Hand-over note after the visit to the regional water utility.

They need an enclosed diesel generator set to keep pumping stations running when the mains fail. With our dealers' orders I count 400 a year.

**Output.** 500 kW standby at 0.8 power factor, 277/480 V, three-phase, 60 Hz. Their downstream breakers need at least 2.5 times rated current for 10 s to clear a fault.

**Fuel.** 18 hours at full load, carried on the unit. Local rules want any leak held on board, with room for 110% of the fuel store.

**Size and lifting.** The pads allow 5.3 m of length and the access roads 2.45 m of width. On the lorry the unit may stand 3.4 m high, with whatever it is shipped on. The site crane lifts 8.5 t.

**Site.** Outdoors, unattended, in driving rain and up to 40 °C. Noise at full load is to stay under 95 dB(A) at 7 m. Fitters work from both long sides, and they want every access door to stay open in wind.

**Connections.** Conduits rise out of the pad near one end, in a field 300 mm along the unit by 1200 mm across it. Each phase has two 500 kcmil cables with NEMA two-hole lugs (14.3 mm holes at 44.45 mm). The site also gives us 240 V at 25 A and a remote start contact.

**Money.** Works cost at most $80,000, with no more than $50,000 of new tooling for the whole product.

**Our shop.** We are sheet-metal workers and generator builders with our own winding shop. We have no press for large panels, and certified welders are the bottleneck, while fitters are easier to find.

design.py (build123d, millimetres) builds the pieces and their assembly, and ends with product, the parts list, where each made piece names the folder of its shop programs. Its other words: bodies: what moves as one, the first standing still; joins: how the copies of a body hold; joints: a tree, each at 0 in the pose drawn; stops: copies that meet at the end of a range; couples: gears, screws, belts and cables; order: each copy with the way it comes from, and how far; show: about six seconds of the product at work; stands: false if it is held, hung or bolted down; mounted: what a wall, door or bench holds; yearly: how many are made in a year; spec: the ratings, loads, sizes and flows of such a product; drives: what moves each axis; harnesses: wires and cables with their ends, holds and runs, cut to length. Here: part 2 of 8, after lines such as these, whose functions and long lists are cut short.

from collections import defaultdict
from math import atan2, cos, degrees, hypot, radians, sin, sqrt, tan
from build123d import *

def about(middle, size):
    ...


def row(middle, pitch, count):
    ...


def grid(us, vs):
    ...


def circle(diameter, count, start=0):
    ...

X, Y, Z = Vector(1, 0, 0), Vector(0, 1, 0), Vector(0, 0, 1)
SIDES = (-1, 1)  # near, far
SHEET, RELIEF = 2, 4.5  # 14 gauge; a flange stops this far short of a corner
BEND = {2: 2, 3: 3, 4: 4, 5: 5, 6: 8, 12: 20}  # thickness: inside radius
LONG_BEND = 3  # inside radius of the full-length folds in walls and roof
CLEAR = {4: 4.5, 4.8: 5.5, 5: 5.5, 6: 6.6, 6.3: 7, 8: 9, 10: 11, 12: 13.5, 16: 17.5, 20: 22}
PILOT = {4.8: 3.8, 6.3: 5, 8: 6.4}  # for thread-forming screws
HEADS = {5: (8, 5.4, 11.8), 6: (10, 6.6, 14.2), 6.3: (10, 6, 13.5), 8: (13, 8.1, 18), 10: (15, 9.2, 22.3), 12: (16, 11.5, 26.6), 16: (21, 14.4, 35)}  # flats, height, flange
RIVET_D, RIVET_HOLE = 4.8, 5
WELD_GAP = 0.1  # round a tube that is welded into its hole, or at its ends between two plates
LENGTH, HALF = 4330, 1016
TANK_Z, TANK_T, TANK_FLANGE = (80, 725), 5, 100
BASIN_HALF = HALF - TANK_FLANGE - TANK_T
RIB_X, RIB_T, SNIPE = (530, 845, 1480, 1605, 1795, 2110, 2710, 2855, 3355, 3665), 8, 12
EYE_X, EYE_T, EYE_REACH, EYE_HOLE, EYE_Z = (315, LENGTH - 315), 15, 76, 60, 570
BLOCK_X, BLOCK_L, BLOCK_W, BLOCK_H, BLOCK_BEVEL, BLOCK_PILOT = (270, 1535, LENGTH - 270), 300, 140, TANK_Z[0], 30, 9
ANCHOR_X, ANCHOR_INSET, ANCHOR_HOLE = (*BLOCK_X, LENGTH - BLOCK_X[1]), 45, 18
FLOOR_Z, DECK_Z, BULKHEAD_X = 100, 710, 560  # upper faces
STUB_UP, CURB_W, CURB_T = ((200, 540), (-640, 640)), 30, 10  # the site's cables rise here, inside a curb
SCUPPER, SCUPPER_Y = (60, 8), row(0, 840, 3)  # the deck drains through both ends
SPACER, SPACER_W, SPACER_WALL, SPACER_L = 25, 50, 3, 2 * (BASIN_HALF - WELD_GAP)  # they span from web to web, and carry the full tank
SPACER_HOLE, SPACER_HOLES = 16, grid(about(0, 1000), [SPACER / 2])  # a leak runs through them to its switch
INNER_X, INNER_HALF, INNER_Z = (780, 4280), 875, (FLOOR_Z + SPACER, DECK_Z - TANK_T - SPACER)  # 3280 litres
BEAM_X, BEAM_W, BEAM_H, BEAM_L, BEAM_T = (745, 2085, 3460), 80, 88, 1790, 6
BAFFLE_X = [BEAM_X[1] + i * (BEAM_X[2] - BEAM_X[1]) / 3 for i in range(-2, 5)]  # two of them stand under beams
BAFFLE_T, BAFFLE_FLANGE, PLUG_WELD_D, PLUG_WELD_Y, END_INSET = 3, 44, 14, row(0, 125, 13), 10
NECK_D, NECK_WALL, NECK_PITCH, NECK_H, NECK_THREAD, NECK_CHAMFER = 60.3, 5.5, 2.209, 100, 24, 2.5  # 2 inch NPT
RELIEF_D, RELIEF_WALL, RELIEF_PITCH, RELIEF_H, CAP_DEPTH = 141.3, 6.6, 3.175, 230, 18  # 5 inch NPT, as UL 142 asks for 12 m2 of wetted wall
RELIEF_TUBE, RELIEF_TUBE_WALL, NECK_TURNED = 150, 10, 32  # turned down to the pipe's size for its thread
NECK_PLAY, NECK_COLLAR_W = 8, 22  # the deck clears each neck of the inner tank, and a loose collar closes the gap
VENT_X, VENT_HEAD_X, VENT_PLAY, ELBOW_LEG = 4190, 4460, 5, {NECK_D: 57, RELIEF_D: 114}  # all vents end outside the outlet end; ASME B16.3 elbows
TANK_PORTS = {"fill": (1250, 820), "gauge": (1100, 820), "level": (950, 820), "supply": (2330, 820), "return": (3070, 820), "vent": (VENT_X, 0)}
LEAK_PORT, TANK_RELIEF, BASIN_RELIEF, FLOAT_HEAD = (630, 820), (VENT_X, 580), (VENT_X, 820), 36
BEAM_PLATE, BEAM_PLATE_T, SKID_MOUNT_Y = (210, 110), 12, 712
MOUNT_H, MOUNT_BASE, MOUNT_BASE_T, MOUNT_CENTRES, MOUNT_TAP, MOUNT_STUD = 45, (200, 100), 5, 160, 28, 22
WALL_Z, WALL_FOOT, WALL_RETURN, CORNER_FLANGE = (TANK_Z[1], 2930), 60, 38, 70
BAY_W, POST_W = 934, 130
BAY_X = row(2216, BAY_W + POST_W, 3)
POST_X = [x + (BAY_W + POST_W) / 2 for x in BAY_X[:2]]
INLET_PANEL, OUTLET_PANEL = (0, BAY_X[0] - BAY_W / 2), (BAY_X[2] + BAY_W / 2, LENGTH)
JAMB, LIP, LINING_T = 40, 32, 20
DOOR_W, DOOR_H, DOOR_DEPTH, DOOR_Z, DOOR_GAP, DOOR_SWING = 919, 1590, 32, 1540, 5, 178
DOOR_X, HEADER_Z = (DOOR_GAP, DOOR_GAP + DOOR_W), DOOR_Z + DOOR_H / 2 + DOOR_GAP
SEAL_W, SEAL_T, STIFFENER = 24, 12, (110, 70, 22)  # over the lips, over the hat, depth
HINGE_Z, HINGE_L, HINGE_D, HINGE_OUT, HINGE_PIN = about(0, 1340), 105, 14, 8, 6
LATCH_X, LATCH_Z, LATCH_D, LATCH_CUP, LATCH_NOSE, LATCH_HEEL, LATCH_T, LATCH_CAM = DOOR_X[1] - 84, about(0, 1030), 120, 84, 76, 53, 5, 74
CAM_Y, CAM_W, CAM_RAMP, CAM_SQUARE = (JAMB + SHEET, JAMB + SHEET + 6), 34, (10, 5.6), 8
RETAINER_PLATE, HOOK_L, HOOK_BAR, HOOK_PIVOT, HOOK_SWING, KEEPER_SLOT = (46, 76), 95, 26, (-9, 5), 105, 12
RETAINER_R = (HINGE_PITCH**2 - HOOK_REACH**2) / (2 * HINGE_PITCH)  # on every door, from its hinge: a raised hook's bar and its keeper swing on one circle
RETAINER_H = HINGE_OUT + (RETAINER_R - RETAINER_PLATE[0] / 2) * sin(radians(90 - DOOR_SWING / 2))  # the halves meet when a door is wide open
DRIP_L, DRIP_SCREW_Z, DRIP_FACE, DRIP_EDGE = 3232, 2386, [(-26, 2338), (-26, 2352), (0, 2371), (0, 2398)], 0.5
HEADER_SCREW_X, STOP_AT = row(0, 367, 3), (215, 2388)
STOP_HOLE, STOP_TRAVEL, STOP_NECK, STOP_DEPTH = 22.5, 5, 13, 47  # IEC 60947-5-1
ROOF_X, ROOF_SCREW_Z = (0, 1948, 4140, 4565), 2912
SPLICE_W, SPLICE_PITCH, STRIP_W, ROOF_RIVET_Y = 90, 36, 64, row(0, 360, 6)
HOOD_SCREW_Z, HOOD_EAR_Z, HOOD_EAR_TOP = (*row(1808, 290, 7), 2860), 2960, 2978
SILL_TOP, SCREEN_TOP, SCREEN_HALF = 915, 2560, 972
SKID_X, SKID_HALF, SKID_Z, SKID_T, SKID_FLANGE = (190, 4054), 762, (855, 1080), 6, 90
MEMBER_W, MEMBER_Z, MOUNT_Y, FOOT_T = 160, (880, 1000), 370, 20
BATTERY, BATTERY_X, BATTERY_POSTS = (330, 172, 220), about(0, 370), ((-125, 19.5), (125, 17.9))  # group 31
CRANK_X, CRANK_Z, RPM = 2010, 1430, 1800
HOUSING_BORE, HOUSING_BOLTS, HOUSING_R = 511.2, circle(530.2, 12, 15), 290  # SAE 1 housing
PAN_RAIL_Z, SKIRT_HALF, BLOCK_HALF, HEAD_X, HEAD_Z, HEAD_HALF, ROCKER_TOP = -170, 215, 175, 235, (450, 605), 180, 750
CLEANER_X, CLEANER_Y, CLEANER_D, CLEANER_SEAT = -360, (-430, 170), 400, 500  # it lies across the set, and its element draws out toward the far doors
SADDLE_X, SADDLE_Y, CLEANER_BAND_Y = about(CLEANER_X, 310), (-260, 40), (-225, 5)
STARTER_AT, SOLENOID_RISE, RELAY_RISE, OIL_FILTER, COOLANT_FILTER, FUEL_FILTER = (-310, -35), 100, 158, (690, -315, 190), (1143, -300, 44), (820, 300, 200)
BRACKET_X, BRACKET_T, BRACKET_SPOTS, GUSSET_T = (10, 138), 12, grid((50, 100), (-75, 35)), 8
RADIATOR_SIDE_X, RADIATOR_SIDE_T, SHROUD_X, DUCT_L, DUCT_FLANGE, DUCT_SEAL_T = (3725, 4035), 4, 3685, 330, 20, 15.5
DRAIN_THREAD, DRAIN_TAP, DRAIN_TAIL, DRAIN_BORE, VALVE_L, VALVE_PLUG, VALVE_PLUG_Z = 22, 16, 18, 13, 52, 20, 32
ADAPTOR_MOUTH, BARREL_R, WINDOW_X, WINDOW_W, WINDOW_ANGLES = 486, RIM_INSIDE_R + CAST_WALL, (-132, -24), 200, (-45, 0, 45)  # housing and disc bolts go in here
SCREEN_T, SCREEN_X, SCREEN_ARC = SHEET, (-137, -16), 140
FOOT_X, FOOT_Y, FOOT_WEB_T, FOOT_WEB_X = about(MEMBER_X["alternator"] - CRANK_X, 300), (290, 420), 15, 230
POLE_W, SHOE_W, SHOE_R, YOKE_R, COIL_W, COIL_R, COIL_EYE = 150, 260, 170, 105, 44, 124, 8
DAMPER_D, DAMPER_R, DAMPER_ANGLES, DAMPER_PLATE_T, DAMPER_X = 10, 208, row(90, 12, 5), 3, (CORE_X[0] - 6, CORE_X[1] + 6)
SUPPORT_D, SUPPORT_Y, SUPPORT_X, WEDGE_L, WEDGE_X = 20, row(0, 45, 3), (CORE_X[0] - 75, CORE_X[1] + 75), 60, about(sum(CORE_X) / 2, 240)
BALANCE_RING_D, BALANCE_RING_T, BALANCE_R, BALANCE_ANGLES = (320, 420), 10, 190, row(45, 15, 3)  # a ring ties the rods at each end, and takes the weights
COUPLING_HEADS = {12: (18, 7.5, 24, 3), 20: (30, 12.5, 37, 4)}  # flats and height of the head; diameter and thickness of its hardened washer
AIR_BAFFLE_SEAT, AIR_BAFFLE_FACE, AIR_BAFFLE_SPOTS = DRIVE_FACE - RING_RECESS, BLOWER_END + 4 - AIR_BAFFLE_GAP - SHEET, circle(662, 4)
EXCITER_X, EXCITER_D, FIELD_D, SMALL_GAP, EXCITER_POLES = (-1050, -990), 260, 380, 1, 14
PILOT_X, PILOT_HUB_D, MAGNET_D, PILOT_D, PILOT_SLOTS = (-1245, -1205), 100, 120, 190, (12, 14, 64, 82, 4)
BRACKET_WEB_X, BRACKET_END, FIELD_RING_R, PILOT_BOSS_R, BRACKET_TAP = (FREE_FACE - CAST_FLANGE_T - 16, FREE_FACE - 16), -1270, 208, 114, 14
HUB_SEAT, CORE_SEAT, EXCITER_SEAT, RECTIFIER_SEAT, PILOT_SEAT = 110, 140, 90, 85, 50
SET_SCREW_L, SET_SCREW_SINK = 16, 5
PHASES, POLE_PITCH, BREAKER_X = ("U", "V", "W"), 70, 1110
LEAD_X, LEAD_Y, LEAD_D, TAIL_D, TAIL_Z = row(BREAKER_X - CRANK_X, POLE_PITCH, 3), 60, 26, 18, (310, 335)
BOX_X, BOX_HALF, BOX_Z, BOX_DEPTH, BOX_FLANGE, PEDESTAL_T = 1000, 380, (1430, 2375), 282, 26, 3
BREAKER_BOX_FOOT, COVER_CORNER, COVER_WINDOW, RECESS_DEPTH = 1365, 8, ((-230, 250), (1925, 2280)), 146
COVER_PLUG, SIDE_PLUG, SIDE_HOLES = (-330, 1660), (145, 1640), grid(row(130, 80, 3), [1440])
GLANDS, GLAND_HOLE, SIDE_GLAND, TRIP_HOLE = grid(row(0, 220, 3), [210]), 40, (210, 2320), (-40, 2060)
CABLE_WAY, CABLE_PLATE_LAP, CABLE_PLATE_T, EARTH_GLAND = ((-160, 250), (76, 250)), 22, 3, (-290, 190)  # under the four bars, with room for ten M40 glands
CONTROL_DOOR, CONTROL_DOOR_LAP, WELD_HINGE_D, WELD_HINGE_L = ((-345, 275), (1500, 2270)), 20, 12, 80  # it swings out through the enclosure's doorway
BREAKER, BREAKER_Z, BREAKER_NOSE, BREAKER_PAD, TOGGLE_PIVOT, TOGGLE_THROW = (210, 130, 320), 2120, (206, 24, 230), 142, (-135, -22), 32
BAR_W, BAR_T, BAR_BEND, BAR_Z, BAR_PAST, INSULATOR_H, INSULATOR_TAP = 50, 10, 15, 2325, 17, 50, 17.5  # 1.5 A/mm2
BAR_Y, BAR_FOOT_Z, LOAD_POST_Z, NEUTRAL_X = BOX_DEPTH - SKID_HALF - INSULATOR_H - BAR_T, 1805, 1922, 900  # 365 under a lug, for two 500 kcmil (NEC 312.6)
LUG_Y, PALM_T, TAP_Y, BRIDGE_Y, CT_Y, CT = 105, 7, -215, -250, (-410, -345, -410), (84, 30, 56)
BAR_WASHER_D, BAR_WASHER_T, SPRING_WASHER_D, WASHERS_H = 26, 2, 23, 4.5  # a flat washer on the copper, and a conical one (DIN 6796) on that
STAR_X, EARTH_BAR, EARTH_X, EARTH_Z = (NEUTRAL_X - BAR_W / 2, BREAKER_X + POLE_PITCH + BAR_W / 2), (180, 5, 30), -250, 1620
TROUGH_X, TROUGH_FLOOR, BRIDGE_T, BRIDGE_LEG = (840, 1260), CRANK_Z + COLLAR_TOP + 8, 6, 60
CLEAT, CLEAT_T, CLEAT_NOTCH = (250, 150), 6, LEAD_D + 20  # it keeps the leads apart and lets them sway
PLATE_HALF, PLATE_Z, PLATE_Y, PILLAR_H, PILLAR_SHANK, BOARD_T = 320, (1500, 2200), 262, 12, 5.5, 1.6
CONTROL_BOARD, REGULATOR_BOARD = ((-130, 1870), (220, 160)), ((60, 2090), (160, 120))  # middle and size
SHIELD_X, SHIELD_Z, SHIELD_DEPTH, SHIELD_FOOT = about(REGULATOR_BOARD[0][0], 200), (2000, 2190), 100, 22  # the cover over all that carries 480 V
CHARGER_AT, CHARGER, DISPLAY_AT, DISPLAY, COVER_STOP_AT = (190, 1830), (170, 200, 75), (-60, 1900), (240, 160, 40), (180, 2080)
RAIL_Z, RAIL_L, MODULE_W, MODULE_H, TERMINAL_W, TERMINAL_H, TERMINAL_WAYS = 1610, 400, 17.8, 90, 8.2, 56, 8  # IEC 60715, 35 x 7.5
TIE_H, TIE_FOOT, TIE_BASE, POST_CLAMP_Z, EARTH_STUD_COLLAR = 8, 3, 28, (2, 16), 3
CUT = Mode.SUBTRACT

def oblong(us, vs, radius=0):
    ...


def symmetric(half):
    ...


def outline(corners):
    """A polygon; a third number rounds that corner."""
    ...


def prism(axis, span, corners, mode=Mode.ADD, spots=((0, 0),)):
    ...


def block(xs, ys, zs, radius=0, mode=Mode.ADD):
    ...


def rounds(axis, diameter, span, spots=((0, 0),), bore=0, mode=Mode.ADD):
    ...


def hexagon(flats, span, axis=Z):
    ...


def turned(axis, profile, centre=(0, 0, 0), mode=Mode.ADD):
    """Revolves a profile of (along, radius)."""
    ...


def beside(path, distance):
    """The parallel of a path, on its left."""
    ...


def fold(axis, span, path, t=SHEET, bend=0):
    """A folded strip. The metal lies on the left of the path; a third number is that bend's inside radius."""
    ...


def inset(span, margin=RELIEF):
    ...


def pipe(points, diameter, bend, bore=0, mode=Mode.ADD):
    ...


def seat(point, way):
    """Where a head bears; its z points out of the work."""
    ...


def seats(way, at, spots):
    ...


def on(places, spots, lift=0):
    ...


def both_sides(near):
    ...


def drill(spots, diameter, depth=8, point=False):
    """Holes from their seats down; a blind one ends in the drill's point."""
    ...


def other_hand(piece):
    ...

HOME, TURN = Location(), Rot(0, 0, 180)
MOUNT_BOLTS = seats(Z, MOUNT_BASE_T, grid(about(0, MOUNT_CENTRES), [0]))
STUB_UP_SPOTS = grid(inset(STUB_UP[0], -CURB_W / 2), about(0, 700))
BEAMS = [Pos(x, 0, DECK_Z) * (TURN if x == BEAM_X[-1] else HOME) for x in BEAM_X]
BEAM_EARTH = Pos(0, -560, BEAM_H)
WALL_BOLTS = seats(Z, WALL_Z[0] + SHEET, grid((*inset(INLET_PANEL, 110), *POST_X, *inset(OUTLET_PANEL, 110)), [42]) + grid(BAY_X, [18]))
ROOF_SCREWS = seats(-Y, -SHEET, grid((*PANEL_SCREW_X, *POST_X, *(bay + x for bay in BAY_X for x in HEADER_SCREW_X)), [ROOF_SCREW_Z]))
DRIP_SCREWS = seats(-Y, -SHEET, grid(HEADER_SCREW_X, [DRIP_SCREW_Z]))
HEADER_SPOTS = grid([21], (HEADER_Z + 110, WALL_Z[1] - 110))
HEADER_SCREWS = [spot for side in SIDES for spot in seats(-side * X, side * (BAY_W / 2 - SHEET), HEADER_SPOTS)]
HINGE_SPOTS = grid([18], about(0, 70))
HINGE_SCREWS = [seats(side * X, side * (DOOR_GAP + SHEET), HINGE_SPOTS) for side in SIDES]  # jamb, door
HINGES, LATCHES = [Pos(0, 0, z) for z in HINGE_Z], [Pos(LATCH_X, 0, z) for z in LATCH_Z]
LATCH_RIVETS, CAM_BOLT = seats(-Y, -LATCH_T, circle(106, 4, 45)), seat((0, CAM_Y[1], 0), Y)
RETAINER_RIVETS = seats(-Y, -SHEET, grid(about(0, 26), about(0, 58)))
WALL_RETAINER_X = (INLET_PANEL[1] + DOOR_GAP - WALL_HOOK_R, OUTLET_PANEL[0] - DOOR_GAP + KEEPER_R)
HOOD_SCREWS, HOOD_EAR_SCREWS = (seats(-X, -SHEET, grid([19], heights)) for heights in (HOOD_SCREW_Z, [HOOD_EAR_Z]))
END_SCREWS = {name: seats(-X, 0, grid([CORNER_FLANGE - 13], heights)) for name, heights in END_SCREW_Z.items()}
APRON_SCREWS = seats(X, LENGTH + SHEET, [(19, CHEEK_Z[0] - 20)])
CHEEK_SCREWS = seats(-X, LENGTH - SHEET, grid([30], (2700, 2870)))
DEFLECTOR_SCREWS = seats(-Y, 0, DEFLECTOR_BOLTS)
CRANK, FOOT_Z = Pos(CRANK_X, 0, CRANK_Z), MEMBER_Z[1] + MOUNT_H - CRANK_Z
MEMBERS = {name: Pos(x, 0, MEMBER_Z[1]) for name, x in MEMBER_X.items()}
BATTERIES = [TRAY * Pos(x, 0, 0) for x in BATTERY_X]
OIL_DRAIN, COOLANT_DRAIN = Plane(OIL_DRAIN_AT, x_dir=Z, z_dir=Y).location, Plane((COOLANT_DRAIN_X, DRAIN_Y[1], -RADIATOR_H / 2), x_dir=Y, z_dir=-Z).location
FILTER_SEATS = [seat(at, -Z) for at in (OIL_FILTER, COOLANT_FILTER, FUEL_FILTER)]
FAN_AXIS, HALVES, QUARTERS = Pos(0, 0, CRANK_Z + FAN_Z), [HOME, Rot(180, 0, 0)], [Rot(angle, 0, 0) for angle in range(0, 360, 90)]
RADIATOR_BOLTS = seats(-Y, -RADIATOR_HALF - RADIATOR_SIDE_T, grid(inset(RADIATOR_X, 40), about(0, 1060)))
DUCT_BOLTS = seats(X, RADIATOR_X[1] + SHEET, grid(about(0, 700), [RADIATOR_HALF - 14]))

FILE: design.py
SCREEN_SEATS = [Rot(side * (SCREEN_ARC / 2 - 3), 0, 0) * seat((x, BARREL_R + SCREEN_T, 0), Y) for side in SIDES for x in inset(SCREEN_X, 25)]
AIR_BAFFLE, AIR_BAFFLE_SCREWS = seat((AIR_BAFFLE_FACE, 0, 0), -X), seats(X, AIR_BAFFLE_SEAT + SHEET, AIR_BAFFLE_SPOTS)
GRILLE_SCREWS = seats(-X, BRACKET_WEB_X[0] - SHEET, circle(624, 4, 45))
PILOT_COVER_SCREWS = seats(-X, BRACKET_END - SHEET, circle(PILOT_D / 2 + PILOT_BOSS_R, 4, 45))
CORE_SCREWS = [  # set screws lock the exciter's and the pilot's stator in their seats
    quarter * Pos(sum(span) / 2, 0, diameter / 2 + SET_SCREW_L + SET_SCREW_SINK) for span, diameter in ((EXCITER_X, FIELD_D), (PILOT_X, PILOT_D)) for quarter in QUARTERS[:2]
]
FIELD_LEAD, PILOT_LEAD, LEAD_HOLE = (150, 0), (73, 0), 16
PULLER_HOLES, PULLER_TAP = seats(-X, PILOT_X[0], circle((PILOT_HUB_D + PILOT_SEAT) / 2, 2)), 16  # draw the pilot off before the end bracket
CLEANER_BOLTS = seats(-Z, CLEANER_SEAT - SKID_T, grid(about(CLEANER_X, 130), CLEANER_BAND_Y))
LEAD_SPOTS = grid(LEAD_X, (-LEAD_Y, LEAD_Y))
DAMPER_SPOTS = [spot for angle in DAMPER_ANGLES for spot in circle(2 * DAMPER_R, 4, angle)]
SUPPORT_SPOTS = [tuple((quarter * Pos(0, y, SHOE_R + SUPPORT_D / 2)).position)[1:] for quarter in QUARTERS for y in SUPPORT_Y]
BALANCE_SPOTS = [spot for angle in BALANCE_ANGLES for spot in circle(2 * BALANCE_R, 4, angle)]
MEMBER_EARTHS, FOOT_EARTH = [Pos(0, side * 620, 0) for side in SIDES], Pos(60, MOUNT_Y + 25, FOOT_T)
RADIATOR_TAPS = [(10, on([HOME], both_sides(RADIATOR_BOLTS), -RADIATOR_SIDE_T), 20), (8, on(QUARTERS, DUCT_BOLTS, -SHEET), 18), (DRAIN_THREAD, [COOLANT_DRAIN], DRAIN_TAP)]


# Hole patterns and stations: boxes and bars

BREAKER_BOX, CONTROL_BOX = Pos(BOX_X, -SKID_HALF, 0), Pos(BOX_X, SKID_HALF, 0) * TURN
TROUGH_HALF, TROUGH_W, TROUGH = SKID_HALF - BOX_DEPTH - PEDESTAL_T, TROUGH_X[1] - TROUGH_X[0], Pos(sum(TROUGH_X) / 2, 0, 0)
PEDESTAL_SPOTS = grid([-45], about(0, 1030))
PEDESTAL_BOLTS = on([MEMBERS["pedestal"], MEMBERS["alternator"]], seats(Z, PEDESTAL_T, PEDESTAL_SPOTS))
BOX_MIDDLE = sum(BOX_Z) / 2
BOX_SPOTS = grid(about(0, 2 * BOX_HALF - 30), row(BOX_MIDDLE, 290, 4)) + grid(row(0, 165, 4), inset(BOX_Z, 15))
COVER_SCREWS, BACK_SCREWS = seats(-Y, 0, BOX_SPOTS), seats(Y, BOX_DEPTH + PEDESTAL_T, grid(about(0, 2 * BOX_HALF - 32), about(BOX_MIDDLE, 700)) + grid(about(0, 620), inset(BOX_Z, 15)))
UPSIDE_DOWN = Pos(0, 0, 2 * BOX_MIDDLE) * Rot(0, 180, 0)
SIDE_HOLE, PLUG_HOLES = seats(-X, -BOX_HALF, [SIDE_GLAND])[0], {"side": seats(X, BOX_HALF, [SIDE_PLUG])[0], "cover": seats(-Y, 0, [COVER_PLUG])[0]}
WIRE_WAYS = {"Breaker": seats(-Y, BOX_DEPTH, [TRIP_HOLE]), "Control": seats(-Y, BOX_DEPTH, grid(row(0, 100, 3), [PLATE_Z[1] + 50]))}
CABLE_PLATE_SCREWS = seats(-Z, BREAKER_BOX_FOOT - CABLE_PLATE_T, grid(*(inset(span, -CABLE_PLATE_LAP / 2) for span in CABLE_WAY)))
FASCIA_SCREWS, CONTROL_LATCH = COVER_SCREWS[:8], Pos(CONTROL_DOOR[0][1] - 70, -JAMB, sum(CONTROL_DOOR[1]) / 2)
CONTROL_HINGES = [Pos(CONTROL_DOOR[0][0] - WELD_HINGE_D / 2, -WELD_HINGE_D / 2, z) for z in inset(CONTROL_DOOR[1], 100)]
TROUGH_SCREWS = both_sides(seats(Y, SHEET - TROUGH_HALF, grid([TROUGH_W / 2 + 15], (1900, 2290))))
FLOOR_SCREWS, LID_SCREWS = (seats(X, TROUGH_W / 2 + out, grid(about(0, 700), [z])) for out, z in ((0, TROUGH_FLOOR - 13), (SHEET, BOX_Z[1] - 15)))
BRIDGES, BRIDGE_Z = [TROUGH * Pos(0, y, 0) for y in (BRIDGE_Y, LUG_Y)], BAR_Z - BAR_T - INSULATOR_H
BRIDGE_BOLTS = [spot for side in SIDES for spot in seats(side * X, side * TROUGH_W / 2, grid([0], (BRIDGE_Z - 26, BRIDGE_Z - 48)))]
POLE_X, STAR_POST_X = row(BREAKER_X, POLE_PITCH, 3), (NEUTRAL_X, NEUTRAL_X + POLE_PITCH)
POLES = [Pos(x, 0, 0) for x in POLE_X]
CLEATS, CLEAT_SCREWS = on([Pos(BREAKER_X, 0, TROUGH_FLOOR + SHEET)], [HOME, TURN]), seats(Z, CLEAT_T, grid(about(0, CLEAT[0] - 24), [CLEAT[1] / 2]))
BREAKER_AT = BREAKER_BOX * Pos(BREAKER_X - BOX_X, BOX_DEPTH, BREAKER_Z)
BREAKER_BOLTS = seats(Y, PEDESTAL_T, grid(about(0, POLE_PITCH), about(0, 200)))
BREAKER_TERMINALS = seats(-Y, -INSULATOR_H, grid(row(0, POLE_PITCH, 3), about(0, 2 * BREAKER_PAD)))
LOAD_POSTS = seats(-Y, BOX_DEPTH - SKID_HALF, grid((*POLE_X, NEUTRAL_X), [LOAD_POST_Z]))
EARTH_AT, EARTH_BOLTS = BREAKER_BOX * Pos(EARTH_X, BOX_DEPTH, EARTH_Z), grid(row(0, 48, 4), [0])
CT_SCREW = Pos(0, CT[1] / 2 + 7, 12)
PLATE_SCREWS = seats(-Y, BOX_DEPTH - SHEET, grid(about(0, 2 * PLATE_HALF + 28), inset(PLATE_Z, 60)))
RAIL_AT, CHARGER_SEAT, DISPLAY_SEAT = (Plane((x, y, z), x_dir=X, z_dir=-Y).location for y, (x, z) in ((PLATE_Y, (0, RAIL_Z)), (PLATE_Y, CHARGER_AT), (-JAMB, DISPLAY_AT)))
COVER_STOP, DISPLAY_SOCKET = CONTROL_BOX * seats(-Y, -JAMB, [COVER_STOP_AT])[0], Pos(0, -50, -DISPLAY[2]) * Rot(180, 0, 0)
RAIL_SCREWS = seats(Z, 1, grid(about(0, RAIL_L - 25), [0]))
CHARGER_SCREWS = seats(Z, SHEET, grid(about(0, CHARGER[0] - 30), about(0, CHARGER[1] + 20)))
SHIELD_SCREWS = seats(-Y, PLATE_Y - SHEET, grid(inset(SHIELD_X, -13), [sum(SHIELD_Z) / 2]))
DISPLAY_SCREWS = seats(Z, 4, grid(about(0, DISPLAY[0] + 16), about(0, DISPLAY[1] + 16)))
BOARDS = {name: (Plane((x, PLATE_Y - PILLAR_H, z), x_dir=X, z_dir=-Y).location, size) for name, ((x, z), size) in (("Control board", CONTROL_BOARD), ("Regulator board", REGULATOR_BOARD))}


def board_holes(size):
    return grid(row(0, size[0] / 2 - 7, 3), about(0, size[1] - 14))


def local(frame, spots):
    return on([frame.inverse()], spots)


PILLARS = [spot for board, size in BOARDS.values() for spot in on([board], seats(Z, 0, board_holes(size)))]


# Stations: studs, sockets and cable holders. A holder's x lies along its bundle


def holders(way, at, spots, along):
    return [Plane(spot.position, x_dir=along, z_dir=way).location for spot in seats(way, at, spots)]


SADDLE_BOLT, BOX_BACK, PLATE_FACE = Pos(0, 20, TIE_FOOT), SKID_HALF - BOX_DEPTH, SKID_HALF - PLATE_Y
RAIL_SADDLES = holders(Z, SKID_Z[1], grid(row(1450, 300, 5), [700]), X)
MEMBER_SADDLES = holders(X, MEMBER_W / 2, grid(row(0, 320, 4), [-50]), -Y)[::-1]
ENGINE_SADDLES = holders(Y, 235, [(280, PAN_RAIL_Z + 12)], Z) + holders(-Y, -235, [(490, PAN_RAIL_Z + 12)], Z)
TROUGH_SADDLES = holders(-X, TROUGH_W / 2 - SHEET, grid(about(0, 320), [2150]), Y)
ENGINE_SOCKET = Plane((350, 275, 170), x_dir=X, z_dir=Y).location
ENGINE_TAPS = [
    (10, seats(-X, 0, HOUSING_BOLTS), 22), (16, both_sides(seats(Y, HOUSING_R, BRACKET_SPOTS)), 30), (30, FILTER_SEATS, 18), (6, on(ENGINE_SADDLES, [SADDLE_BOLT], -TIE_FOOT), 12),
    (DRAIN_THREAD, [OIL_DRAIN], DRAIN_TAP),
]
STARTER_STUDS = {
    name: (size, seat((x, STARTER_AT[0] + y, STARTER_AT[1] + z), X))
    for name, size, (x, y, z) in (("plus", 10, (370, -14, SOLENOID_RISE + 14)), ("start", 5, (370, 8, RELAY_RISE + 6)), ("minus", 10, (420, 0, 0)))
}
CLAMP_STUDS = {name: (size, Pos(0, y, POST_CLAMP_Z[1])) for name, size, y in (("main", 10, 45), ("control", 6, -34), ("charger", 6, -60))}
PLUS_POSTS, MINUS_POSTS = (on(BATTERIES, [Pos(x, 0, BATTERY[2])]) for x, _ in BATTERY_POSTS)
SADDLES = {
    "tank": RAIL_SADDLES[1::-1], "rail": RAIL_SADDLES[2:], "engine": on([CRANK], ENGINE_SADDLES),
    "crossing": on([MEMBERS["flywheel"]], MEMBER_SADDLES[:3]), "mains crossing": on([MEMBERS["pedestal"]], MEMBER_SADDLES),
    "voltage": on([TROUGH * TURN], TROUGH_SADDLES), "current": on([TROUGH], TROUGH_SADDLES[::-1]),
}
TIE_BASES = {  # what each row is stuck to
    "set": ("Control plate-1", holders(Y, PLATE_FACE, [(1240, 1680)], Z)),
    "feed": ("Control plate-1", holders(Y, PLATE_FACE, [(1110, 1516)], X)),
    "excitation": ("Control plate-1", holders(Y, PLATE_FACE, grid([704], (1960, 1640)), Z)),
    "stop": ("Control plate-1", holders(Y, PLATE_FACE, [(1120, 2100)], Z)),
    "hinge": ("Box side-1", holders(-X, BOX_X + BOX_HALF - SHEET, [(680, 1780)], Z)),
    "door": ("Control door-1", holders(-Y, SKID_HALF + JAMB - SHEET, [(1230, 2080)], X)),
    "drop": ("Control pedestal side-1", holders(Y, BOX_BACK, [(1320, 1260)], Z)),
    "mains drop": ("Control pedestal side-1", holders(Y, BOX_BACK, [(BOX_X, 1200)], Z)),
    "corner": ("Control pedestal side-1", holders(-X, BOX_X - BOX_HALF, [(BOX_BACK - 23, CRANK_Z)], Y)),
    "pilot": ("Pilot cover-1", holders(-X, CRANK_X + BRACKET_END - SHEET, [(PILOT_LEAD[0] - 30, CRANK_Z - 75)], Z)),
    "field": ("End bracket-1", holders(-X, CRANK_X + BRACKET_WEB_X[0], [(FIELD_LEAD[0], CRANK_Z - 75)], Z)),
    "trip": ("Trough wall-2", holders(X, TROUGH_X[0] + SHEET, grid((260, -20, -300), [TRIP_HOLE[1]]), Y)),
    "breaker box": ("Breaker pedestal side-1", holders(-Y, -BOX_BACK, [(740, 2200)], Z)),
    "channel": ("Harness channel-1", holders(Z, SKID_Z[1] + SHEET, grid(row(1500, 330, 4), [-705]), X)),
}
DRAIN_VALVES = {"Oil drain hose": CRANK * OIL_DRAIN, "Coolant drain hose": FAN_AXIS * COOLANT_DRAIN}
UNION_MOUTH = Pos(0, 0, 16)
SENSE_TAPS = [Pos(NEUTRAL_X, TAP_Y, BAR_Z + BAR_T), *on(POLES, [Pos(0, TAP_Y, BAR_Z)])]
DOOR_EARTHS = on([seat((BOX_X + BOX_HALF - SHEET, 715, 1530), -X), seat((1280, SKID_HALF + JAMB - SHEET, 1780), -Y)], [HOME], EARTH_STUD_COLLAR)  # on the control box, and on its door
EARTHS = {
    "foot": CRANK * Pos(sum(FOOT_X) / 2, 0, FOOT_Z) * FOOT_EARTH, "skid near": MEMBERS["pedestal"] * MEMBER_EARTHS[0], "skid far": MEMBERS["alternator"] * MEMBER_EARTHS[1],
    "skid front": MEMBERS["front"] * MEMBER_EARTHS[1], "tank": BEAMS[-1] * BEAM_EARTH,
}


# Fasteners


def flanged_hexagon(size, height):
    flats, _, flange = HEADS[size]
    turned(Z, [(0, 0), (0, flange / 2), (0.15 * size, flange / 2), (0.3 * size, 0.45 * flats), (0.3 * size, 0)])
    hexagon(flats, (0, height))


def pointed_shank(size, length):
    turned(Z, [(0, 0), (0, size / 2), (0.8 * size - length, size / 2), (-length, 0.1 * size), (-length, 0)])


def make_bolt(size, length):
    with BuildPart() as bolt:
        flanged_hexagon(size, HEADS[size][1])
        rounds(Z, size, (-length, 0))
    return bolt.part


def make_nut(size):
    with BuildPart() as nut:
        flanged_hexagon(size, size)
        Hole(size / 2)
    return nut.part


def sprung_hexagon(height):
    """An M10 head or nut on its two captive washers, drawn tight."""
    rounds(Z, BAR_WASHER_D, (0, BAR_WASHER_T))
    rounds(Z, SPRING_WASHER_D, (BAR_WASHER_T, WASHERS_H))
    hexagon(16, (WASHERS_H, WASHERS_H + height))


def make_bar_bolt(length):
    with BuildPart() as bolt:
        sprung_hexagon(6.4)
        rounds(Z, 10, (WASHERS_H - length, 0))
    return bolt.part


def make_bar_nut():
    with BuildPart() as nut:
        sprung_hexagon(8)
        Hole(5)
    return nut.part


def make_coupling_bolt(size, length):
    flats, height, washer, thickness = COUPLING_HEADS[size]
    with BuildPart() as bolt:
        rounds(Z, washer, (0, thickness))
        hexagon(flats, (thickness, thickness + height))
        rounds(Z, size, (thickness - length, 0))
    return bolt.part


def make_set_screw(size, length):
    with BuildPart() as screw:
        rounds(Z, size, (-length, 0))
        chamfer(screw.edges().sort_by(Axis.Z)[0], 0.6)
        prism(Z, (-0.75 * size, 0), circle(0.58 * size, 6), CUT)
    return screw.part


def make_panel_screw(size, length):
    with BuildPart() as screw:
        flanged_hexagon(size, HEADS[size][1])
        pointed_shank(size, length)
    return screw.part


def make_tapping_screw(size, length):
    with BuildPart() as screw:
        turned(Z, [(0, 0), (0, 0.95 * size), (0.48 * size, 0.95 * size), (0.83 * size, 0.64 * size), (0.83 * size, 0)])
        pointed_shank(size, length)
        for arms in ((size, 1), (1, size)):
            block(about(0, arms[0]), about(0, arms[1]), (0.4 * size, size), mode=CUT)
    return screw.part


def make_button_screw(size, length):
    with BuildPart() as screw:
        turned(Z, [(-length, 0), (-length, size / 2), (0, size / 2), (0, 0.95 * size), (0.15 * size, 0.95 * size), (0.55 * size, 0.42 * size), (0.55 * size, 0)])
        prism(Z, (0.2 * size, size), circle(0.7 * size, 6), CUT)
    return screw.part


def make_blind_rivet(grip):
    with BuildPart() as rivet:
        turned(Z, [(1.6, 0), (1.6, 2.5), (0.7, 5), (0, 5), (0, RIVET_D / 2), (-grip, RIVET_D / 2), (-grip, 3.5), (-grip - RIVET_D, 2.6), (-grip - RIVET_D, 0)])
    return rivet.part


# Base tank


def make_shipping_block():
    with BuildPart() as timber:
        block(about(0, BLOCK_L), about(0, BLOCK_W), (0, BLOCK_H))
        chamfer(timber.edges().filter_by(Axis.Y).group_by(Axis.Z)[0], BLOCK_BEVEL)
        rounds(Z, BLOCK_PILOT, (0, BLOCK_H), [(0, ANCHOR_INSET - BLOCK_W / 2)], mode=CUT)
    return timber.part


def make_lag_screw():
    with BuildPart() as screw:
        rounds(Z, 40, (0, 3))
        hexagon(19, (3, 11))
        pointed_shank(12, 70)
    return screw.part


def make_near_tank_side():
    web = TANK_FLANGE + TANK_T
    with BuildPart() as side:
        fold(X, inset((0, LENGTH), TANK_T), [(0, TANK_Z[0]), (web, TANK_Z[0]), (web, TANK_Z[1]), (0, TANK_Z[1])], TANK_T)
        drill(seats(Z, TANK_Z[0] + TANK_T, grid(ANCHOR_X, [ANCHOR_INSET])), ANCHOR_HOLE)
        drill(WALL_BOLTS, CLEAR[8])
    return side.part


def make_far_tank_side():
    return other_hand(make_near_tank_side())


def make_tank_end():
    with BuildPart() as end:
        block((0, TANK_T), (-HALF, HALF), TANK_Z)
        prism(X, (0, TANK_T), oblong(about(0, SCUPPER[0]), (0, SCUPPER[1]), 2), CUT, grid(SCUPPER_Y, [DECK_Z]))
    return end.part


def rib_back():
    """The edge that fits into a tank side, sniped at the bends."""
    low, high = inset(TANK_Z, TANK_T)
    return [(4, low), (TANK_FLANGE - SNIPE, low), (TANK_FLANGE, low + SNIPE), (TANK_FLANGE, high - SNIPE), (TANK_FLANGE - SNIPE, high), (4, high)]


def make_tank_rib():
    with BuildPart() as rib:
        prism(X, about(0, RIB_T), rib_back())
    return rib.part


def make_lifting_eye():
    with BuildPart() as eye:
        prism(X, about(0, EYE_T), [*rib_back(), (4, EYE_Z + 130), (-EYE_REACH, EYE_Z + 40, 50), (-EYE_REACH, EYE_Z - 50, 50), (4, EYE_Z - 150, 50)])
        rounds(X, EYE_HOLE, about(0, EYE_T), [(-6, EYE_Z)], mode=CUT)
    return eye.part


def make_basin_floor():
    with BuildPart() as floor:
        block((BULKHEAD_X - END_INSET, LENGTH - TANK_T), (-BASIN_HALF, BASIN_HALF), (-TANK_T, 0))
    return floor.part


def make_basin_bulkhead():
    with BuildPart() as bulkhead:
        block((0, TANK_T), (-BASIN_HALF, BASIN_HALF), (FLOOR_Z, DECK_Z - TANK_T))
    return bulkhead.part

def make_tank_spacer():
    with BuildPart() as spacer:
        prism(Y, about(0, SPACER_L), oblong(about(0, SPACER_W), (0, SPACER), SPACER_WALL + 1))
        prism(Y, about(0, SPACER_L), oblong(inset(about(0, SPACER_W), SPACER_WALL), inset((0, SPACER), SPACER_WALL), 1), CUT)
        rounds(X, SPACER_HOLE, about(0, SPACER_W), SPACER_HOLES, mode=CUT)
    return spacer.part


def make_inner_tank_shell():
    with BuildPart() as shell:
        fold(X, INNER_X, symmetric([(-INNER_HALF, INNER_Z[1] - TANK_T), (-INNER_HALF, INNER_Z[0])]), TANK_T)
    return shell.part


def make_inner_tank_end():
    low, high = inset(INNER_Z, TANK_T)
    with BuildPart() as end:
        prism(X, about(0, TANK_T), symmetric([(INNER_HALF - TANK_T, low, BEND[TANK_T]), (INNER_HALF - TANK_T, high)]))
    return end.part


def make_tank_baffle():
    (low, high), side, corner = inset(INNER_Z, TANK_T), INNER_HALF - TANK_T, 70  # fuel and air pass the cut corners
    with BuildPart() as baffle:
        prism(X, about(0, BAFFLE_T), symmetric([(side - corner, low), (side, low + corner), (side, high - corner), (side - corner, high - SNIPE)]))
        fold(Y, about(0, 2 * (side - corner)), [(BAFFLE_T / 2, high - 2 * SNIPE), (BAFFLE_T / 2, high), (-BAFFLE_FLANGE, high)], BAFFLE_T)
        rounds(X, 200, about(0, BAFFLE_T), grid(row(0, 520, 3), [(low + high) / 2]), mode=CUT)
    return baffle.part


def neck_holes(necks, reliefs, play=WELD_GAP):
    rounds(Z, NECK_D + 2 * play, (-TANK_T, 0), necks, mode=CUT)
    rounds(Z, RELIEF_TUBE + 2 * play, (-TANK_T, 0), reliefs, mode=CUT)


def make_inner_tank_lid():
    with BuildPart() as lid:
        block(INNER_X, (-INNER_HALF, INNER_HALF), (-TANK_T, 0))
        neck_holes(TANK_PORTS.values(), [TANK_RELIEF])
        rounds(Z, PLUG_WELD_D, (-TANK_T, 0), grid([x - BAFFLE_FLANGE / 2 for x in BAFFLE_X], PLUG_WELD_Y), mode=CUT)  # filled by plug welds to the baffles
    return lid.part


def make_tank_deck():
    with BuildPart() as deck:
        block(inset((0, LENGTH), TANK_T), (-BASIN_HALF, BASIN_HALF), (-TANK_T, 0))
        block(*STUB_UP, (-TANK_T, 0), 20, CUT)
        neck_holes(TANK_PORTS.values(), [TANK_RELIEF], NECK_PLAY)
        neck_holes([LEAK_PORT], [BASIN_RELIEF])
    return deck.part


def make_neck_collar(neck=NECK_D):
    with BuildPart() as collar:
        rounds(Z, neck + 2 * NECK_COLLAR_W, (0, TANK_T), bore=neck + 2 * WELD_GAP)
    return collar.part


def make_relief_collar():
    return make_neck_collar(RELIEF_TUBE)


def make_cable_curb():
    with BuildPart() as curb:
        block(*(inset(span, -CURB_W) for span in STUB_UP), (0, CURB_T), 10)
        block(*STUB_UP, (0, CURB_T), 20, CUT)
        drill(seats(Z, CURB_T, STUB_UP_SPOTS), 5, CURB_T)
    return curb.part


def make_blanking_plate():
    """Closes the stub-up; the installer punches it for his conduits."""
    with BuildPart() as plate:
        block(*(inset(span, -CURB_W) for span in STUB_UP), (0, SHEET), 10)
        drill(seats(Z, SHEET, STUB_UP_SPOTS), CLEAR[5])
    return plate.part


def make_tank_neck(diameter=NECK_D, tube=NECK_D, wall=NECK_WALL, height=NECK_H):
    with BuildPart() as neck:
        rounds(Z, diameter, (-TANK_T, height))
        chamfer(neck.edges().sort_by(Axis.Z)[-1], NECK_CHAMFER)
        rounds(Z, tube, (-TANK_T, height - NECK_TURNED))
        Hole(tube / 2 - wall)
    return neck.part


def make_relief_neck():
    return make_tank_neck(RELIEF_D, RELIEF_TUBE, RELIEF_TUBE_WALL, RELIEF_H)


def make_mounting_beam():
    with BuildPart() as beam:
        fold(Y, about(0, BEAM_L), [(BEAM_W / 2, BEAM_H), (-BEAM_W / 2, BEAM_H), (-BEAM_W / 2, 0), (BEAM_W / 4, 0)], BEAM_T)
        drill([BEAM_EARTH], 8)
    return beam.part


def make_beam_stiffener():
    """Carries a mount's load from the beam's upper flange to its lower one"""
    web, (low, high) = BEAM_T - BEAM_W / 2, inset((0, BEAM_H), BEAM_T)
    with BuildPart() as stiffener:
        prism(Y, about(0, BEAM_T), [(BEAM_W / 4, low), (BEAM_W / 2, high), (web + SNIPE, high), (web, high - SNIPE), (web, low + SNIPE), (web + SNIPE, low)])
    return stiffener.part


def make_mount_plate():
    with BuildPart() as plate:
        block(about(0, BEAM_PLATE[0]), about(0, BEAM_PLATE[1]), (-BEAM_PLATE_T, 0), 10)
        drill(MOUNT_BOLTS, 12, 20)
    return plate.part


def mount_body():
    block(about(0, MOUNT_BASE[0]), about(0, MOUNT_BASE[1]), (0, MOUNT_BASE_T), 40)
    turned(Z, [(MOUNT_BASE_T, 0), (MOUNT_BASE_T, 46), (MOUNT_H - 18, 40), (MOUNT_H - 18, 48), (MOUNT_H, 46, 6), (MOUNT_H, 0)])
    drill([Pos(0, 0, MOUNT_H)], 16, MOUNT_TAP)


def make_skid_mount():
    with BuildPart() as mount:
        mount_body()
        rounds(Z, MOUNT_BASE[1] - 2, (MOUNT_BASE_T, MOUNT_H - 6), bore=60)
        drill(MOUNT_BOLTS, CLEAR[12])
    return mount.part


def make_rubber_mount():
    """Its studs keep it from being fitted in a stiff mount's place"""
    with BuildPart() as mount:
        mount_body()
        rounds(Z, 12, (-MOUNT_STUD, 0), grid(about(0, MOUNT_CENTRES), [0]))
    return mount.part


def pipe_cap(diameter=NECK_D):
    """Screws over a neck, whose rim lies at z = 0."""
    prism(Z, (-CAP_DEPTH, 8), circle(diameter + 22, 8, 22.5))
    drill([HOME], diameter, CAP_DEPTH)


def make_fill_cap():
    with BuildPart() as cap:
        pipe_cap()
        prism(Y, about(0, 8), symmetric([(34, 8), (28, 30, 6)]))
        rounds(Y, 10, about(0, 8), [(0, 19)], mode=CUT)
    return cap.part


def make_fuel_gauge():
    with BuildPart() as gauge:
        pipe_cap()
        turned(Z, [(8, 0), (8, 28), (30, 26, 8), (30, 0)])
        rounds(Z, 8, (-630, 0))
        rounds(Z, 40, (-190, -130))
    return gauge.part


def float_switch(stem, floats):
    with BuildPart() as switch:
        pipe_cap()
        rounds(Z, 36, (8, FLOAT_HEAD))
        socket(Pos(0, 0, FLOAT_HEAD), f"Deutsch {len(floats) + 1}")
        rounds(Z, 10, (-stem, 0))
        for depth in floats:
            rounds(Z, 40, about(-depth, 36))
    return switch.part


def make_level_switch():
    return float_switch(520, (160, 490))


def make_leak_switch():
    return float_switch(700, (675,))


def make_dip_tube():
    with BuildPart() as tube:
        pipe_cap()
        hexagon(27, (8, 22))
        rounds(Z, 18, (-625, 40))
        Hole(7)
    return tube.part


def elbow_mouths(size):
    return [seat(way * ELBOW_LEG[size], way) for way in (-Z, X)]


def make_vent_elbow(size):
    leg = ELBOW_LEG[size]
    with BuildPart() as elbow:
        pipe([(0, 0, -leg), (0, 0, 0), (leg, 0, 0)], size + 6, leg - CAP_DEPTH - 3, size - 8)
        rounds(Z, size + 22, (-leg, CAP_DEPTH + 2 - leg), bore=size + 2)
        rounds(X, size + 22, (leg - CAP_DEPTH - 2, leg), bore=size + 2)
        drill(elbow_mouths(size), size, CAP_DEPTH)
    return elbow.part


def nipple_span(size):
    """Counted from the centre of the inner elbow."""
    return inset((0, VENT_HEAD_X - VENT_X), ELBOW_LEG[size] - CAP_DEPTH)


def make_vent_nipple(size, wall):
    return plain_ring(nipple_span(size), size, size - 2 * wall)


def make_normal_vent():
    with BuildPart() as vent:
        rounds(Z, NECK_D, (-CAP_DEPTH, 0))
        hexagon(65, (0, 12))
        turned(Z, [(8, 0), (8, 28), (230, 28), (230, 44), (205, 46), (205, 50), (245, 48, 10), (245, 0)])
        rounds(Z, 48, (-CAP_DEPTH, 228), mode=CUT)
        rounds(X, 24, (-30, 30), [(0, 212)], mode=CUT)
    return vent.part


def make_emergency_vent():
    with BuildPart() as vent:
        rounds(Z, RELIEF_D, (-CAP_DEPTH, 0))
        prism(Z, (0, 16), circle(RELIEF_D + 24, 8, 22.5))
        turned(Z, [(16, 0), (16, 72), (44, 72), (44, 92), (70, 92, 10), (70, 0)])
        rounds(Z, RELIEF_D - 2 * RELIEF_WALL, (-CAP_DEPTH, 44), mode=CUT)
    return vent.part


# Walls and doors


def wall_sheet(span, section, jambs):
    """A full-height sheet with foot and top return. Each jamb is drilled for header and hinges."""
    fold(Z, inset(WALL_Z), section, bend=LONG_BEND)
    fold(X, inset(span, RELIEF + 1), [(WALL_RETURN, WALL_Z[1]), (0, WALL_Z[1]), (0, WALL_Z[0]), (WALL_FOOT, WALL_Z[0])])
    for x in jambs:
        rounds(X, PILOT[8], about(x, 2 * SHEET), HEADER_SPOTS, mode=CUT)
        rounds(X, CLEAR[4], about(x, 2 * SHEET), [(y, DOOR_Z + hinge + z) for hinge in HINGE_Z for y, z in HINGE_SPOTS], mode=CUT)


def jamb(x, way):
    return [(x, 0), (x, JAMB), (x + way * LIP, JAMB)][::way]


def make_near_inlet_panel(stop=True):
    with BuildPart() as panel:
        wall_sheet(INLET_PANEL, [(0, CORNER_FLANGE), (0, 0), *jamb(INLET_PANEL[1], 1)], INLET_PANEL[1:])
        block((0, SHEET), (8, CORNER_FLANGE), (WALL_Z[1] - RELIEF, HOOD_EAR_TOP))
        drill(WALL_BOLTS + HOOD_EAR_SCREWS, CLEAR[8])
        drill(ROOF_SCREWS + HOOD_SCREWS, PILOT[8])
        drill(sum(END_SCREWS.values(), []), CLEAR[6.3])
        drill(on([Pos(WALL_RETAINER_X[0], 0, DOOR_Z)], RETAINER_RIVETS), RIVET_HOLE)
        if stop:
            drill(seats(-Y, 0, [STOP_AT]), STOP_HOLE)
    return panel.part


def make_far_inlet_panel():
    return other_hand(make_near_inlet_panel(stop=False))


def make_near_outlet_panel():
    with BuildPart() as panel:
        wall_sheet(OUTLET_PANEL, [*jamb(OUTLET_PANEL[0], -1), (LENGTH, 0), (LENGTH, CORNER_FLANGE)], OUTLET_PANEL[:1])
        drill(WALL_BOLTS + CHEEK_SCREWS + DEFLECTOR_SCREWS, CLEAR[8])
        drill(ROOF_SCREWS + APRON_SCREWS, PILOT[8])
        drill(on([Pos(WALL_RETAINER_X[1], 0, DOOR_Z)], RETAINER_RIVETS), RIVET_HOLE)
        drill(on([Pos(LENGTH - SHEET, 0, 0)], END_SCREWS["sill"] + END_SCREWS["screen"]), CLEAR[6.3])
    return panel.part


def make_far_outlet_panel():
    return other_hand(make_near_outlet_panel())


def make_door_post():
    span, back = about(0, POST_W), [Pos(-POST_X[0], 0, 0)]
    with BuildPart() as post:
        wall_sheet(span, jamb(span[0], -1) + jamb(span[1], 1), span)
        drill(on(back, WALL_BOLTS), CLEAR[8])
        drill(on(back, ROOF_SCREWS), PILOT[8])
    return post.part


def make_door_header():
    splice = [side * (x - BAY_X[1]) for x in about(ROOF_X[1], SPLICE_PITCH) for side in SIDES]
    with BuildPart() as header:
        fold(Z, inset((HEADER_Z, WALL_Z[1])), symmetric([(-BAY_W / 2, WALL_RETURN - 1), (-BAY_W / 2, 0)]))
        fold(X, inset(about(0, BAY_W)), [(WALL_RETURN, WALL_Z[1]), (0, WALL_Z[1]), (0, HEADER_Z), (JAMB - RELIEF, HEADER_Z)])
        fold(X, inset(about(0, BAY_W), LIP + 0.5), [(JAMB / 2, HEADER_Z), (JAMB, HEADER_Z), (JAMB, HEADER_Z - LIP)])
        drill(HEADER_SCREWS, CLEAR[8])
        drill(DRIP_SCREWS, PILOT[6.3])
        drill(seats(-Y, 0, grid(HEADER_SCREW_X + splice, [ROOF_SCREW_Z])), PILOT[8])
    return header.part


def make_door_sill():
    with BuildPart() as sill:
        fold(X, inset(about(0, BAY_W), LIP + 0.5), [(0, WALL_Z[0]), (JAMB + SHEET, WALL_Z[0]), (JAMB + SHEET, 2 * DOOR_Z - HEADER_Z + LIP)])
        drill(on([Pos(-BAY_X[0], 0, 0)], WALL_BOLTS), CLEAR[8])
    return sill.part


def drip_section():
    inside, outside = BEND[SHEET], BEND[SHEET] + SHEET
    radii = (DRIP_EDGE, inside, outside, DRIP_EDGE) * 2
    return [(*corner, radius) for corner, radius in zip(DRIP_FACE + beside(DRIP_FACE, SHEET)[::-1], radii)]


def make_drip_rail():
    with BuildPart() as rail:
        prism(X, about(0, DRIP_L), drip_section())
        drill(on([Pos(x - BAY_X[1], 0, 0) for x in BAY_X], DRIP_SCREWS), CLEAR[6.3])
    return rail.part


def make_door():
    low, high = about(0, DOOR_H)
    with BuildPart() as door:
        fold(Z, inset((low, high)), [(DOOR_X[0], DOOR_DEPTH), (DOOR_X[0], 0), (DOOR_X[1], 0), (DOOR_X[1], DOOR_DEPTH)])
        fold(X, inset(DOOR_X), [(DOOR_DEPTH, high), (0, high), (0, low), (DOOR_DEPTH, low)])
        rounds(Y, LATCH_CUP + 1, (0, SHEET), grid([LATCH_X], LATCH_Z), mode=CUT)
        drill(on(LATCHES, LATCH_RIVETS) + on([Pos(RETAINER_R, 0, 0)], RETAINER_RIVETS), RIVET_HOLE)
        drill(on(HINGES, HINGE_SCREWS[1]), CLEAR[4])
    return door.part


def make_door_stiffener():
    lips, hat, depth = STIFFENER
    with BuildPart() as stiffener:
        fold(X, inset(DOOR_X, 25), [(SHEET, lips / 2), (SHEET, hat / 2), (depth, hat / 2), (depth, -hat / 2), (SHEET, -hat / 2), (SHEET, -lips / 2)])
    return stiffener.part


def lining(xs, zs, holes=()):
    with BuildPart() as foam:
        block(xs, (SHEET, SHEET + LINING_T), zs)
        for x, z, size in holes:
            prism(Y, (0, JAMB), oblong(about(x, size), about(z, size), 10), CUT)
    return foam.part


def make_door_lining():
    return lining(inset(DOOR_X, 28), (STIFFENER[0] / 2 + 5, DOOR_H / 2 - 28), [(LATCH_X, LATCH_Z[1], 150)])


def make_header_lining():
    return lining(inset(about(0, BAY_W), 40), (DRIP_SCREW_Z + 20, ROOF_SCREW_Z - 20))


def make_inlet_lining():
    return lining(inset(INLET_PANEL, 40), (WALL_Z[0] + 30, ROOF_SCREW_Z - 20), [(*STOP_AT, 90)])


def make_outlet_lining():
    return lining(about(0, OUTLET_PANEL[1] - OUTLET_PANEL[0] - 80), (WALL_Z[0] + 30, SCREEN_TOP))


def make_door_seal():
    xs, zs = inset((-DOOR_GAP, BAY_W - DOOR_GAP), 2.5), about(0, DOOR_H + DOOR_GAP)
    with BuildPart() as seal:
        prism(Y, (JAMB - SEAL_T, JAMB), oblong(xs, zs))
        prism(Y, (JAMB - SEAL_T, JAMB), oblong(inset(xs, SEAL_W), inset(zs, SEAL_W), 20), CUT)
    return seal.part


def hinge_leaf(side, knuckles):
    axis = [(0, -HINGE_OUT)]
    block(sorted((side * 0.5, side * DOOR_GAP)), (-HINGE_OUT, JAMB - SEAL_T - 1), about(0, HINGE_L))
    rounds(Z, HINGE_D + 1, about(0, HINGE_L), axis, mode=CUT)
    for span in knuckles:
        rounds(Z, HINGE_D, span, axis)
        block(sorted((side * 0.5, side * DOOR_GAP)), (-HINGE_OUT, 0), span)
    drill(HINGE_SCREWS[side > 0], 4)


def make_hinge_frame_leaf():
    with BuildPart() as leaf:
        hinge_leaf(-1, [(-HINGE_L / 2, -HINGE_L / 4), (HINGE_L / 4, HINGE_L / 2)])
        rounds(Z, HINGE_PIN, about(0, HINGE_L), [(0, -HINGE_OUT)])
    return leaf.part


def make_hinge_door_leaf():
    with BuildPart() as leaf:
        hinge_leaf(1, [about(0, HINGE_L / 2 - 0.1)])
        rounds(Z, HINGE_PIN + 0.1, about(0, HINGE_L), [(0, -HINGE_OUT)], mode=CUT)
    return leaf.part


def make_latch_housing():
    lock = (20 - LATCH_NOSE, 0)
    with BuildPart() as housing:
        with BuildSketch(Plane.XZ):
            Circle(LATCH_D / 2)
            add(outline(oblong((LATCH_HEEL, LATCH_D), about(0, LATCH_D))), mode=CUT)
            add(outline([(-36, 48), (-LATCH_NOSE - 10, 0, 24), (-36, -48), (20, -56), (LATCH_HEEL, -44, 14), (LATCH_HEEL, 44, 14), (20, 56)]))
        extrude(amount=LATCH_T)
        rounds(Y, LATCH_CUP, (0, 22))
        rounds(Y, 22, (22, JAMB + SHEET - 0.1))
        rounds(Y, LATCH_CUP - 6, (-LATCH_T, 18), mode=CUT)
        rounds(Y, 12.1, (0, JAMB + SHEET), mode=CUT)
        rounds(Y, 20, (-LATCH_T - 3, -LATCH_T), [lock])
        prism(Y, (-LATCH_T - 3, -LATCH_T), oblong(about(lock[0], 2), about(0, 10)), CUT)
        drill(LATCH_RIVETS, RIVET_HOLE)
    return housing.part


def make_latch_handle():
    with BuildPart() as handle:
        prism(X, about(0, 16), [(17.9, -14), (17.9, 14), (6, 36), (-12, 34, 8), (-12, -34, 8), (6, -36)])
        rounds(Y, 30, (-6, 17.9))
        rounds(Y, 12, (0, JAMB + SHEET))
        block(about(0, CAM_SQUARE), (CAM_Y[0], CAM_Y[1] - 0.3), about(0, CAM_SQUARE))
        drill([CAM_BOLT], 6, 15)
    return handle.part


def make_latch_cam():
    with BuildPart() as cam:
        prism(Y, CAM_Y, oblong((-CAM_W / 2, LATCH_CAM), about(0, CAM_W), 14))
        ramp = cam.faces().sort_by(Axis.Y)[0]
        chamfer(ramp.edges(), *CAM_RAMP, reference=ramp)  # draws the door onto its seal
        block(about(0, CAM_SQUARE + 0.1), CAM_Y, about(0, CAM_SQUARE + 0.1), mode=CUT)
    return cam.part


def retainer_plate():
    prism(Y, (-SHEET, 0), oblong(about(0, RETAINER_PLATE[0]), about(0, RETAINER_PLATE[1]), 5))
    drill(RETAINER_RIVETS, RIVET_HOLE)


def make_retainer_base():
    with BuildPart() as base:
        retainer_plate()
        prism(X, about(0, 40), [(-SHEET, -4), (-RETAINER_H, -4, 3), (-RETAINER_H, 15, 3), (-SHEET, 15)])
        block(about(0, 6.2), (-RETAINER_H, -SHEET), (-4, HOOK_PIVOT[1] + 2), mode=CUT)
        extrude(Pos(0, *HOOK_PIVOT) * Rot(-HOOK_SWING, 0, 0) * (Plane.YZ * outline(oblong((-2.9, 2.9), (-20, 0)))), amount=3.1, both=True, mode=CUT)  # the hook lifts over its keeper
        rounds(X, 6.1, about(0, 40), [HOOK_PIVOT], mode=CUT)
    return base.part


def make_retainer_hook():
    y, z = HOOK_PIVOT
    with BuildPart() as hook:
        rounds(X, 6, about(0, 34), [(y, z)])
        rounds(X, 6, about(0, HOOK_BAR), [(y, z - HOOK_L)])
        rounds(Z, 5.8, (z - HOOK_L, z), [(0, y)])
    return hook.part


def make_retainer_keeper():
    with BuildPart() as keeper:
        retainer_plate()
        prism(Z, about(0, 36), symmetric([(23, -SHEET), (23, -RETAINER_H, 3)]))
        block(about(0, 40), (SHEET - RETAINER_H, -SHEET), (-14, 18), mode=CUT)
        block(about(0, KEEPER_SLOT), (-RETAINER_H, -SHEET), (HOOK_PIVOT[1] - 3, 18), mode=CUT)
    return keeper.part


def make_stop_switch():
    with BuildPart() as switch:
        rounds(Z, 56, (0, 1))
        rounds(Z, 29.5, (1, 11))
        rounds(Z, 22, (-STOP_NECK, 0))
        rounds(Z, 16.1, (-STOP_TRAVEL, 11), mode=CUT)
    return switch.part


def make_stop_contacts():
    with BuildPart() as contacts:
        rounds(Z, 29, (-SHEET - 6, -SHEET))
        block(about(0, 30), about(0, 38), (-STOP_DEPTH, -SHEET - 6), 2)
        drill([HOME], 22, STOP_NECK + 1)
    return contacts.part


def make_stop_button():
    with BuildPart() as button:
        turned(Z, [(0, 0), (0, 8), (20, 8), (20, 15), (34, 15, 6), (36, 0)])
    return button.part
